We sell camp-cooking gear to walkers and canoeists, who now balance their pots on stones.
We need a folding grill rack: a grate that stands by itself over embers or a small fire, and folds flat for the pack.

1. Volume: 50,000 a year.
2. Works cost: no more than 5 euros each, steel included.
3. Folded, it fits a pack sleeve of 360 x 280 x 35 mm. It weighs under 500 g.
4. It gives at least 500 cm² of flat cooking area, 160 to 200 mm above the ground.
5. Food 15 mm across must not fall through anywhere.
6. It carries 2.5 kg, either spread out or as one full pot 160 mm across standing anywhere on the flat area, without taking a permanent bend. Old pots with warped bases are common. The rack itself may reach 400 °C.
7. Under that load it sags less than 5 mm, on soil or on smooth stone.
8. It opens and folds with bare hands, without tools or loose pieces, and still does so when covered in soot and grease.
9. It must not fold up under load, nor when it is lifted and set down again.
10. It stands on a flat stone without rocking.
11. It touches food and gets left out in the rain. It must not rust through, and nothing may flake off into the food.
12. The maker is a wire-goods factory. It has no machine tools for turned or milled pieces, and a rack may take at most two minutes of handwork.

# The design

**What a pot does to the rack**

The hard case is the full pot, 24.5 N on a 160 mm circle. A warped base may touch only three bars of the grate, so one bar must take about 8.2 N midway between its supports. The pot may also stand toward a corner, which loads one foot most. I rate the rack at 30 N spread, a little above the brief.

Smooth stone is worse than soil. If the feet can slide, the rack bends as one beam from foot to foot, about 400 mm.

**A grate on three rails**

Straight wires laid across straight rails suit the maker and need no frame to be bent. I take 25 cooking wires of 2 mm at 10 mm pitch, on 5.3 mm rails at the edges and in the middle.

The warped pot sets the wire. Over a 122 mm span, 8.2 × 122 / 4 = 250 N mm, or 318 MPa in a 2 mm wire. A 1.5 mm wire would see 755 MPa, above the 500 MPa yield of the drawn wire. Using 2.5 mm for all 25 would add 88 g and break the mass limit.

Two rails would save 56 g, but the span doubles and the 2 mm wire reaches 640 MPa. Wires of 2.5 mm would bear that, but would still sag more than 6 mm between the rails, against a limit of 5 mm. The nearer rail would also carry about two thirds of a pot that stands near one side.

With three rails the pot and the grate's weight give about 2,190 N mm, of which the outer rail takes about half. A domed base that rests on three neighbouring bars raises that rail's part to about 1,310 N mm. The welds soften the rail and sink each wire 0.3 mm into it. A 4 mm rail keeps a section modulus of 5.73 mm³ there and would see 1,310 / 5.73 = 229 MPa. Fully softened wire may yield at 205 MPa cold, and at about 100 MPa at 400 °C. A 5.3 mm rail keeps 13.7 mm³ and sees 96 MPa, for 72 g more on the three.

**Steel for fire and rain**

Plated mild steel is cheaper, but the plating would have to survive 400 °C and the rubbing of the hinges, and whatever comes off lands in the food. I use bare 304 stainless throughout. The cheaper grades 201 and 430 rust first at the welds, and 316 would spend money that rain alone does not call for.

The straight pieces are hard-drawn, with a yield of 500 MPa or more. The legs need tight bends, so their wire is annealed and skin-passed, with a yield of 350 MPa.

**Legs that hinge on the grate's own wire**

Riveted hinges would mean 200,000 rivets a year to buy and set, which the cost aim does not like. Instead, each leg is one 3.5 mm wire bent to a U, with an eye at each end closed round a wire of the grate.

Legs outside the edge rails would need wire stubs with heads to keep the eyes on, and would widen the rack. Inside the rails, the welded rails themselves keep the eyes in place.

Each end of the grate has three more wires: pivot, stop and border, at 135, 150 and 160 mm from the middle. The pivot and the stop are 3 mm; the border carries no leg, so it is a 2 mm wire like those for cooking. The eye's tail sweeps 9.8 mm from the pivot's axis. At the normal 10 mm pitch the stop wire's face would be 8.5 mm away and the tail would hit it, so this gap is 15 mm.

The eye is 3.5 mm inside on a 3 mm wire. That 0.5 mm of play leaves room for soot and grease.

**Weight holds the legs open**

A short arm runs outward from each eye, bears up against the stop wire, and turns down at a knee under the border wire. The upright splays 13°, which puts the foot 65 mm outside the pivot. The ground therefore pushes the leg harder onto its stop.

With vertical uprights the foot would stand only 25 mm out, and a push along the rack of a seventh of the load would fold it. At 30° of splay, the lever from foot to stop grows from 50 to 111 mm, and the arm's bending more than doubles.

With the pot toward a corner, one foot carries 11.5 N. At the stop, the arm sees 11.5 × 50.5 / 4.21 = 138 MPa. The stop wire takes 11.5 × 65.5 / 15 = 50 N and the pivot wire the difference, 38.7 N, both 4.45 mm from the rail's axis. Wires of 2.5 mm would see about 145 and 112 MPa beside their welds, too much for softened wire at 400 °C. In 3 mm wire it is 84 and 65 MPa.

**A catch for when it is lifted**

Off the ground, a leg's own weight would swing it in off its stop, and it would fold when set down. A separate latch would add pieces and handwork, so for lifting the leg is its own spring. Only dragging calls for a lock as well. The U is formed wide and sprung in by 12 mm a side. At 3.9 mm a side for each newton, that presses it outward with 3 N.

A half-round lug near each knee snaps over the edge rail and bears 30° above the rail's centre. The lugs lift with 2 × 3 × tan 30° × 20 mm = 69 N mm, against 0.51 N × 47 mm = 24 N mm from the leg's weight. To cross the rail, each side gives 0.5 mm.

**Packing flat**

The legs fold inward under the grate. The first swings 108° until its foot bar meets the middle rail. Each leg reaches 188 mm, past the middle of the grate, so the second comes to rest on the first at about 104°. The knees then hang 25.4 mm below the pivot's axis and the eyes rise 5.3 mm above it, 30.7 mm in all.

**Making 50,000 with little handwork**

Rails and cross wires are straightened from the coil, cut and deburred. All three rails are alike, the border wires are cut with the cooking wires, and one 3 mm blank serves all four pivot and stop wires. The 93 crossings are resistance welded without filler, a row at a stroke, so all the wires lie on one side of the rails.

The legs come off a CNC wire former with their eyes open, because the pivot wire is welded at both ends and cannot be threaded through. A small press then closes the eyes and pinches up the lugs from the arm's own metal. Nothing is bought but wire.

**Order of assembly**

1. Lay the rails in a slotted jig, drop in the 31 wires and weld.
2. Squeeze each leg between the edge rails and hook it on its pivot wire from below.
3. With the legs half open, close the eyes and pinch the lugs. Gauge the arms parallel to the rails within 0.5°.
4. Stand the rack on a flat plate and correct the knees if it rocks.
5. Electropolish the whole rack, which also clears weld tint.

**Check against the brief**

- **Cost:** not costed. Plain 304, no bought parts, no coating and hinges made from the leg wire all serve it, but steel, welding, electropolishing, handwork and locks have to be priced against the 5 euros before release.
- **Folded size:** met, 324 x 250 x 30.7 mm.
- **Mass:** about 495 g as drawn, from 62.65 cm³ of 304 at 7.9 g/cm³, but not yet shown with the locks called for below, which must fit in the 5 g left. Wire only 0.5% over its diameter uses up those 5 g, so its tolerance has to be counted in and mass saved elsewhere.
- **Cooking area and height:** met, 242 x 250 mm (605 cm²) at 180 mm.
- **Food falling through:** met. The widest gap, beside the pivot wires, is 12.5 mm; between cooking wires it is 8 mm.
- **Load:** missed by the sum for a warped pot on a hot rack, and to be tested, cold and at 400 °C. Where the welds have softened them, the rails see 96 MPa under a domed base and the stop wires 84 MPa, against the 100 MPa or so at which softened wire may yield at 400 °C. For the rails that is a thin margin on an estimated share of the load, so their size has to be worked out again along with the cooking wires. The arms see 138 MPa at the stop, but the dents beside each lug go halfway into the wire 5 mm further out; the stress there and the leg wire's yield at 400 °C are still to be worked out. A cooking wire that takes 8.2 N midway between two rails also bends at its weld on the middle rail, with 3 × 8.2 × 122 / 32 = 94 N mm, or about 119 MPa. Softened wire bears that cold, but not at 400 °C, so the thicker cooking wires called for below must cure this too.
- **Sag:** missed on smooth stone for a warped pot on a hot rack. With 4 mm rails I estimate 7 mm or more there. With 5.3 mm rails it is 1.9 mm in the rails, 0.7 mm in the legs and 2.1 mm in the cross wires, 4.7 mm in all; at 400 °C the steel is about a seventh less stiff, which makes it 5.5 mm. A spread load on stone gives 1.5 + 0.7 + 0.8 = 3 mm, or 3.5 mm hot. On ground that grips, I estimate under 3 mm for a spread load; a warped pot is to be tested there. Fewer but thicker cooking wires could stiffen the grate without adding mass; their size and pitch have to be worked out before release, together with the locks.
- **Opening by hand:** no tools or loose pieces. The force, estimated at up to 4 N at the foot bar, is to be tested, also with soot and grease.
- **Staying open:** met under a load that stands still, missed when a loaded rack is dragged. Lifting and setting down is to be tested.
- **Rocking:** to be tested on each rack. The foot bar's middle is arched about 1 mm, so that only the corners touch.
- **Rust and flaking:** nothing is coated, so there is no coating to flake. Rust at the welds is to be tested.
- **Handwork:** to be timed.

A knock that turns a leg more than about 5° can release the catch. Dragging the rack lengthwise can fold a leg, so it must be lifted. With a boiling pot on top that means a scald, so before release each open leg must get a captive lock that only a hand can release. It will cost grams and handwork, and has to be tested with a full pot dragged along, and with soot and grease. The model still has the 25 cooking wires of 2 mm, and no locks.

Forcing an open leg on past its stop bends its arms, from about 15 N at the foot bar. A hand easily pushes harder, so this stays open, and the arms must be made stronger. I accept two weak spots. Nothing latches the legs when folded; the sleeve has to hold them. The eyes stand 4.5 mm above the cooking face, so a very wide pan must sit between them. The eye's bend stretches the wire's outer side by 1.75 / 3.5 = 50%, more than the 42% elongation that the wire is ordered to; the knees and feet, at 1.75 / 4 = 44%, exceed it too. A tight bend can stretch wire locally beyond its tensile elongation without a crack, so these bends need proving on the former, and a larger radius or a more ductile wire if they crack.

design.py (build123d, millimetres) builds the pieces and their assembly, and ends with product, the parts list, where each made piece names the folder of its shop programs.

FILE: design.py
"""Folding grill rack: a welded wire grate on two fold-out wire legs, in stainless steel."""
from math import asin, degrees, hypot, radians, sin, tan

from build123d import *


MATERIAL = "stainless steel 304"
# Sizes in mm; the wire is ordered hard for the straight pieces, mild for the legs
GRATE_TEMPER = "bright cold-drawn wire, EN 10088-3 1.4301 +C800, Rp0.2 500 MPa or more"
LEG_TEMPER = "annealed and skin-passed wire, 1.4301, Rp0.2 350 MPa and elongation 42% or more"
LENGTH = 320  # between the border wires
WIDTH = 250
HEIGHT = 180  # of the cooking face
WIRE_D = 2  # cross wires: those of the cooking face, and a border wire at each end
END_D = 3  # two end wires at each end, inside the border; going outward: the pivot and the stop
RAIL_D = 5.3
LEG_D = 3.5
DEBURR = 0.2  # on cut ends

# Grate: the cross wires and end wires lie on three rails
PITCH = 10
PIVOT_GAP = 15  # on each side of a pivot wire, room for the eyes
COOKING_WIRES = 25
RAIL_LENGTH = 324
RAIL_Y = (WIDTH - RAIL_D) / 2  # flush with the ends of the wires
SET_DOWN = 0.3  # the electrodes press each wire into the hot rail
SEAT_Z = HEIGHT - WIRE_D  # the underside of all wires
RAIL_Z = SEAT_Z + SET_DOWN - RAIL_D / 2
WIRE_Z = SEAT_Z + WIRE_D / 2
END_Z = SEAT_Z + END_D / 2
PIVOT_X = LENGTH / 2 - PITCH - PIVOT_GAP
END_XS = sorted(side * x for side in (-1, 1) for x in (PIVOT_X, PIVOT_X + PIVOT_GAP))
WIRE_XS = [(i - (COOKING_WIRES - 1) / 2) * PITCH for i in range(COOKING_WIRES)]
WIRE_XS += [-LENGTH / 2, LENGTH / 2]  # the border wires come last
RAIL_YS = [-RAIL_Y, 0, RAIL_Y]

# Leg: radii and lengths on the wire's centre line
EYE_PLAY = 0.5  # the press closes each eye on its pivot wire, down to a die stop
EYE_R = (END_D + EYE_PLAY + LEG_D) / 2
EYE_WRAP = 199  # degrees; the gap left at the tail is far less than the pivot wire
EYE_OPEN = 153  # as formed, before the leg is hooked on
TAIL = 8.5
ARM = 25  # from the eye to the corner of the knee, which turns down clear of the border wire
ARM_GAP = 0.05  # to the edge rail; the arm is gauged parallel to it within 0.5 degrees
BEND_R = 4  # knees and feet
SPLAY = 13  # degrees past the vertical, so that weight holds the leg open
BAR_ARCH = 1  # degrees that the foot bar rises from each foot, so that it cannot rock
BAR_FREE = 8  # degrees more arch as formed: fitted, each lug presses its rail with 3 N
TOUCH = (END_D + LEG_D) / 2  # between the axes of an end wire and a leg that meet
ARM_DROP = TOUCH + EYE_PLAY  # under the pivot wire, on which the eye hangs
ARM_RISE = degrees(asin(EYE_PLAY / PIVOT_GAP))  # the straight arm meets the stop wire
ARM_Y = RAIL_Y - (RAIL_D + LEG_D) / 2 - ARM_GAP
ARM_PLANE = Plane(Pos(Y=ARM_Y) * Rot(Y=-ARM_RISE) * Plane.XZ.location)
EYE = ARM_PLANE.from_local_coords((0, -ARM_DROP))
KNEE = ARM_PLANE.from_local_coords((ARM, -ARM_DROP))
FOOT_Z = LEG_D / 2 - END_Z - BEND_R * tan(radians(BAR_ARCH))  # the corner of the foot's bend
FOOT = Vector(KNEE.X + (KNEE.Z - FOOT_Z) * tan(radians(SPLAY)), KNEE.Y, FOOT_Z)
ARCH_RISE = (KNEE - FOOT).normalized() * tan(radians(BAR_ARCH))  # for each mm along the bar
BAR_START = FOOT + (Vector(0, -1, 0) + ARCH_RISE) * 3 * BEND_R
CROWN = Vector(BAR_START.X, 0, BAR_START.Z) + ARCH_RISE * BAR_START.Y / 2

# Catch: a half-round lug, pinched up from each arm, snaps over the edge rail's centre
LUG_AT = PIVOT_GAP + PITCH / 2  # along the arm, between the stop wire and the border wire
LUG_R = 2
LUG_T = 2  # its rim is fully round, and leads it in and out
LUG_ANGLE = 30  # degrees above the rail's centre at which it bears, with the leg on its stop
PINCH_R = 2  # the dies leave a dent on each side of the lug, whose metal fills it
PINCH_DEPTH = LEG_D / 2
LUG_ROOT = ARM_PLANE.from_local_coords((LUG_AT, -ARM_DROP))  # on the arm's axis
LUG_BEARING = Vector(0, -1, 0).rotate(Axis.X, -LUG_ANGLE) * (RAIL_D + LUG_T) / 2
LUG_REACH = Vector(LUG_ROOT.X, RAIL_Y, RAIL_Z - END_Z) + LUG_BEARING - LUG_ROOT  # to the rim's core
LUG_RISE = LUG_REACH.get_angle(Vector(0, 1, 0))
LUG_PLACES = [Pos(LUG_ROOT.X, y, LUG_ROOT.Z) * Rot(X=angle)
              for y, angle in ((ARM_Y, LUG_RISE), (-ARM_Y, 180 - LUG_RISE))]

# Folding: the first foot bar meets the centre rail, and the second lies on the first leg
BAR_REACH = hypot(CROWN.X, CROWN.Z)
FOLDED_DROP = TOUCH - SET_DOWN + RAIL_D
FOLD = 90 + degrees(asin(CROWN.X / BAR_REACH) - asin(FOLDED_DROP / BAR_REACH))
FOLD_SECOND = FOLD - 4
RATED_LOAD = 30  # newtons, spread over the cooking wires


def straight_wire(diameter, length):
    """A cut length of wire along x."""
    with BuildPart() as wire:
        with BuildSketch(Plane.YZ):
            Circle(diameter / 2)
        extrude(amount=length / 2, both=True)
        chamfer(wire.edges().filter_by(GeomType.CIRCLE), DEBURR)
    return wire.part


def make_rail():
    """As it is after welding, with a wire sunk in at each crossing."""
    with BuildPart() as rail:
        add(straight_wire(RAIL_D, RAIL_LENGTH))
        with BuildSketch(Plane.XZ):
            with Locations([(x, WIRE_Z - RAIL_Z) for x in WIRE_XS]):
                Circle(WIRE_D / 2)
            with Locations([(x, END_Z - RAIL_Z) for x in END_XS]):
                Circle(END_D / 2)
        extrude(amount=RAIL_D, both=True, mode=Mode.SUBTRACT)
    return rail.part


def make_cross_wire():
    return straight_wire(WIRE_D, WIDTH)


def make_end_wire():
    return straight_wire(END_D, WIDTH)


def leg_path(wrap):
    """Tail, eye, arm and upright on each side, joined by the foot bar."""
    tail = TAIL + EYE_R * radians(EYE_WRAP - wrap)  # an open eye has the same length of wire
    with BuildLine(ARM_PLANE) as eye:
        loop = JernArc((0, -ARM_DROP), (-1, 0), EYE_R, -wrap)
        PolarLine(loop @ 1, tail, direction=loop % 1)
    with BuildLine() as path:
        add(eye.line)
        FilletPolyline(EYE, KNEE, FOOT, BAR_START, radius=BEND_R)
        mirror(about=Plane.XZ)
        ThreePointArc(BAR_START, CROWN, (BAR_START.X, -BAR_START.Y, BAR_START.Z))
    return path.wire()


def bent_wire(wrap):
    """A leg's wire, with its eyes bent to the given angle."""
    path = leg_path(wrap)
    with BuildPart() as leg:
        with BuildSketch(Plane(path @ 0, z_dir=path % 0)):
            Circle(LEG_D / 2)
        sweep(path=path)
        chamfer(leg.faces().filter_by(GeomType.PLANE).edges(), DEBURR)
    return leg.part


def make_leg():
    """The origin lies on the pivot wire's axis, and +x points away from the grate."""
    with BuildPart() as lug:
        with BuildSketch(Plane.XZ):
            SlotOverall(2 * LUG_R, LUG_T)
            split(bisect_by=Plane.YZ)
        revolve()
    with BuildPart() as leg:
        add(bent_wire(EYE_WRAP))
        with Locations(LUG_PLACES), Locations((0, LEG_D / 2 - PINCH_DEPTH + PINCH_R)):
            Cylinder(PINCH_R, LEG_D, mode=Mode.SUBTRACT)
        with Locations(LUG_PLACES), Locations((0, LUG_REACH.length + LUG_T / 2 - LUG_R)):
            add(lug.part)
    return leg.part


if __name__ == "__main__":
    rail, cross_wire, end_wire, leg = make_rail(), make_cross_wire(), make_end_wire(), make_leg()
    assembly = Compound(children=[
        *[Location((0, y, RAIL_Z)) * rail for y in RAIL_YS],  # Rail
        *[Location((x, 0, WIRE_Z), (0, 0, 90)) * cross_wire for x in WIRE_XS],  # Cross wire
        *[Location((x, 0, END_Z), (0, 0, 90)) * end_wire for x in END_XS],  # End wire
        Location((-PIVOT_X, 0, END_Z), (0, 0, 180)) * leg,  # Leg-1
        Location((PIVOT_X, 0, END_Z)) * leg,  # Leg-2
    ])

    rails = [f"Rail-{i + 1}" for i in range(len(RAIL_YS))]
    wires = [f"Cross wire-{i + 1}" for i in range(len(WIRE_XS))]
    ends = [f"End wire-{i + 1}" for i in range(len(END_XS))]
    stainless = {"material": MATERIAL, "finish": "stainless steel"}
    product = {
        "name": "Folding grill rack",
        "yearly": 50000,
        "pieces": {
            # Welding dents a rail after it is fitted; the wires give a little too
            "Rail": {"folder": "rail", "set": True, **stainless},
            "Cross wire": {"folder": "cross_wire", **stainless},
            "End wire": {"folder": "end_wire", **stainless},
            # A long U of drawn wire, sprung in by 12 mm a side between the edge rails
            "Leg": {"folder": "leg", "set": True, "flexible": True, **stainless},
        },
        "bodies": {"grate": rails + wires + ends, "left leg": ["Leg-1"], "right leg": ["Leg-2"]},
        # Every crossing is resistance welded, without filler.
        "joins": [[w, r, "weld"] for w in wires + ends for r in rails],
        # Each leg is sprung between the edge rails. Open, its lugs lie 1.8 mm past their centres
        # and lift it against its stop; pulled out of that catch, it swings and is placed by hand.
        # Each range is that of a leg folded first; the other then ends at FOLD_SECOND
        "joints": [
            {"name": "left fold", "type": "hinge", "on": "grate", "moves": "left leg",
             "at": [-PIVOT_X, 0, END_Z], "axis": [0, -1, 0], "range": [0, FOLD],
             "lifted": True, "holds_by": "hand"},
            {"name": "right fold", "type": "hinge", "on": "grate", "moves": "right leg",
             "at": [PIVOT_X, 0, END_Z], "axis": [0, 1, 0], "range": [0, FOLD],
             "lifted": True, "holds_by": "hand"},
        ],
        "stops": [
            {"joint": "left fold", "at": 0, "between": ["Leg-1", ends[0]]},
            {"joint": "right fold", "at": 0, "between": ["Leg-2", ends[-1]]},
            {"joint": "left fold", "at": FOLD, "between": ["Leg-1", "Rail-2"]},
            {"joint": "right fold", "at": FOLD, "between": ["Leg-2", "Rail-2"]},
        ],
        # The long uprights give 0.5 mm each as the lugs cross the edge rails.
        "bends": [[u, r] for u in ("Leg-1", "Leg-2") for r in ("Rail-1", "Rail-3")],
        "order": [
            {"put": rails},
            {"put": wires + ends, "from": [0, 0, 1], "travel": 20},
            # Each leg is squeezed, hooked on its pivot wire from below, and its eyes are closed.
            {"put": ["Leg-1"], "path": [[20, 0, -10], [0, 0, -30]]},
            {"put": ["Leg-2"], "path": [[-20, 0, -10], [0, 0, -30]]},
        ],
        "show": [
            {"move": {"left fold": FOLD}, "seconds": 1.5},
            {"move": {"right fold": FOLD_SECOND}, "seconds": 1.5},
            {"move": {"right fold": 0}, "seconds": 1.5},
            {"move": {"left fold": 0}, "seconds": 1.5},
        ],
        "carries": [{"on": wires[:COOKING_WIRES], "newtons": RATED_LOAD}],
        "spec": {"size": [None, WIDTH, HEIGHT], "grams": 492},
    }
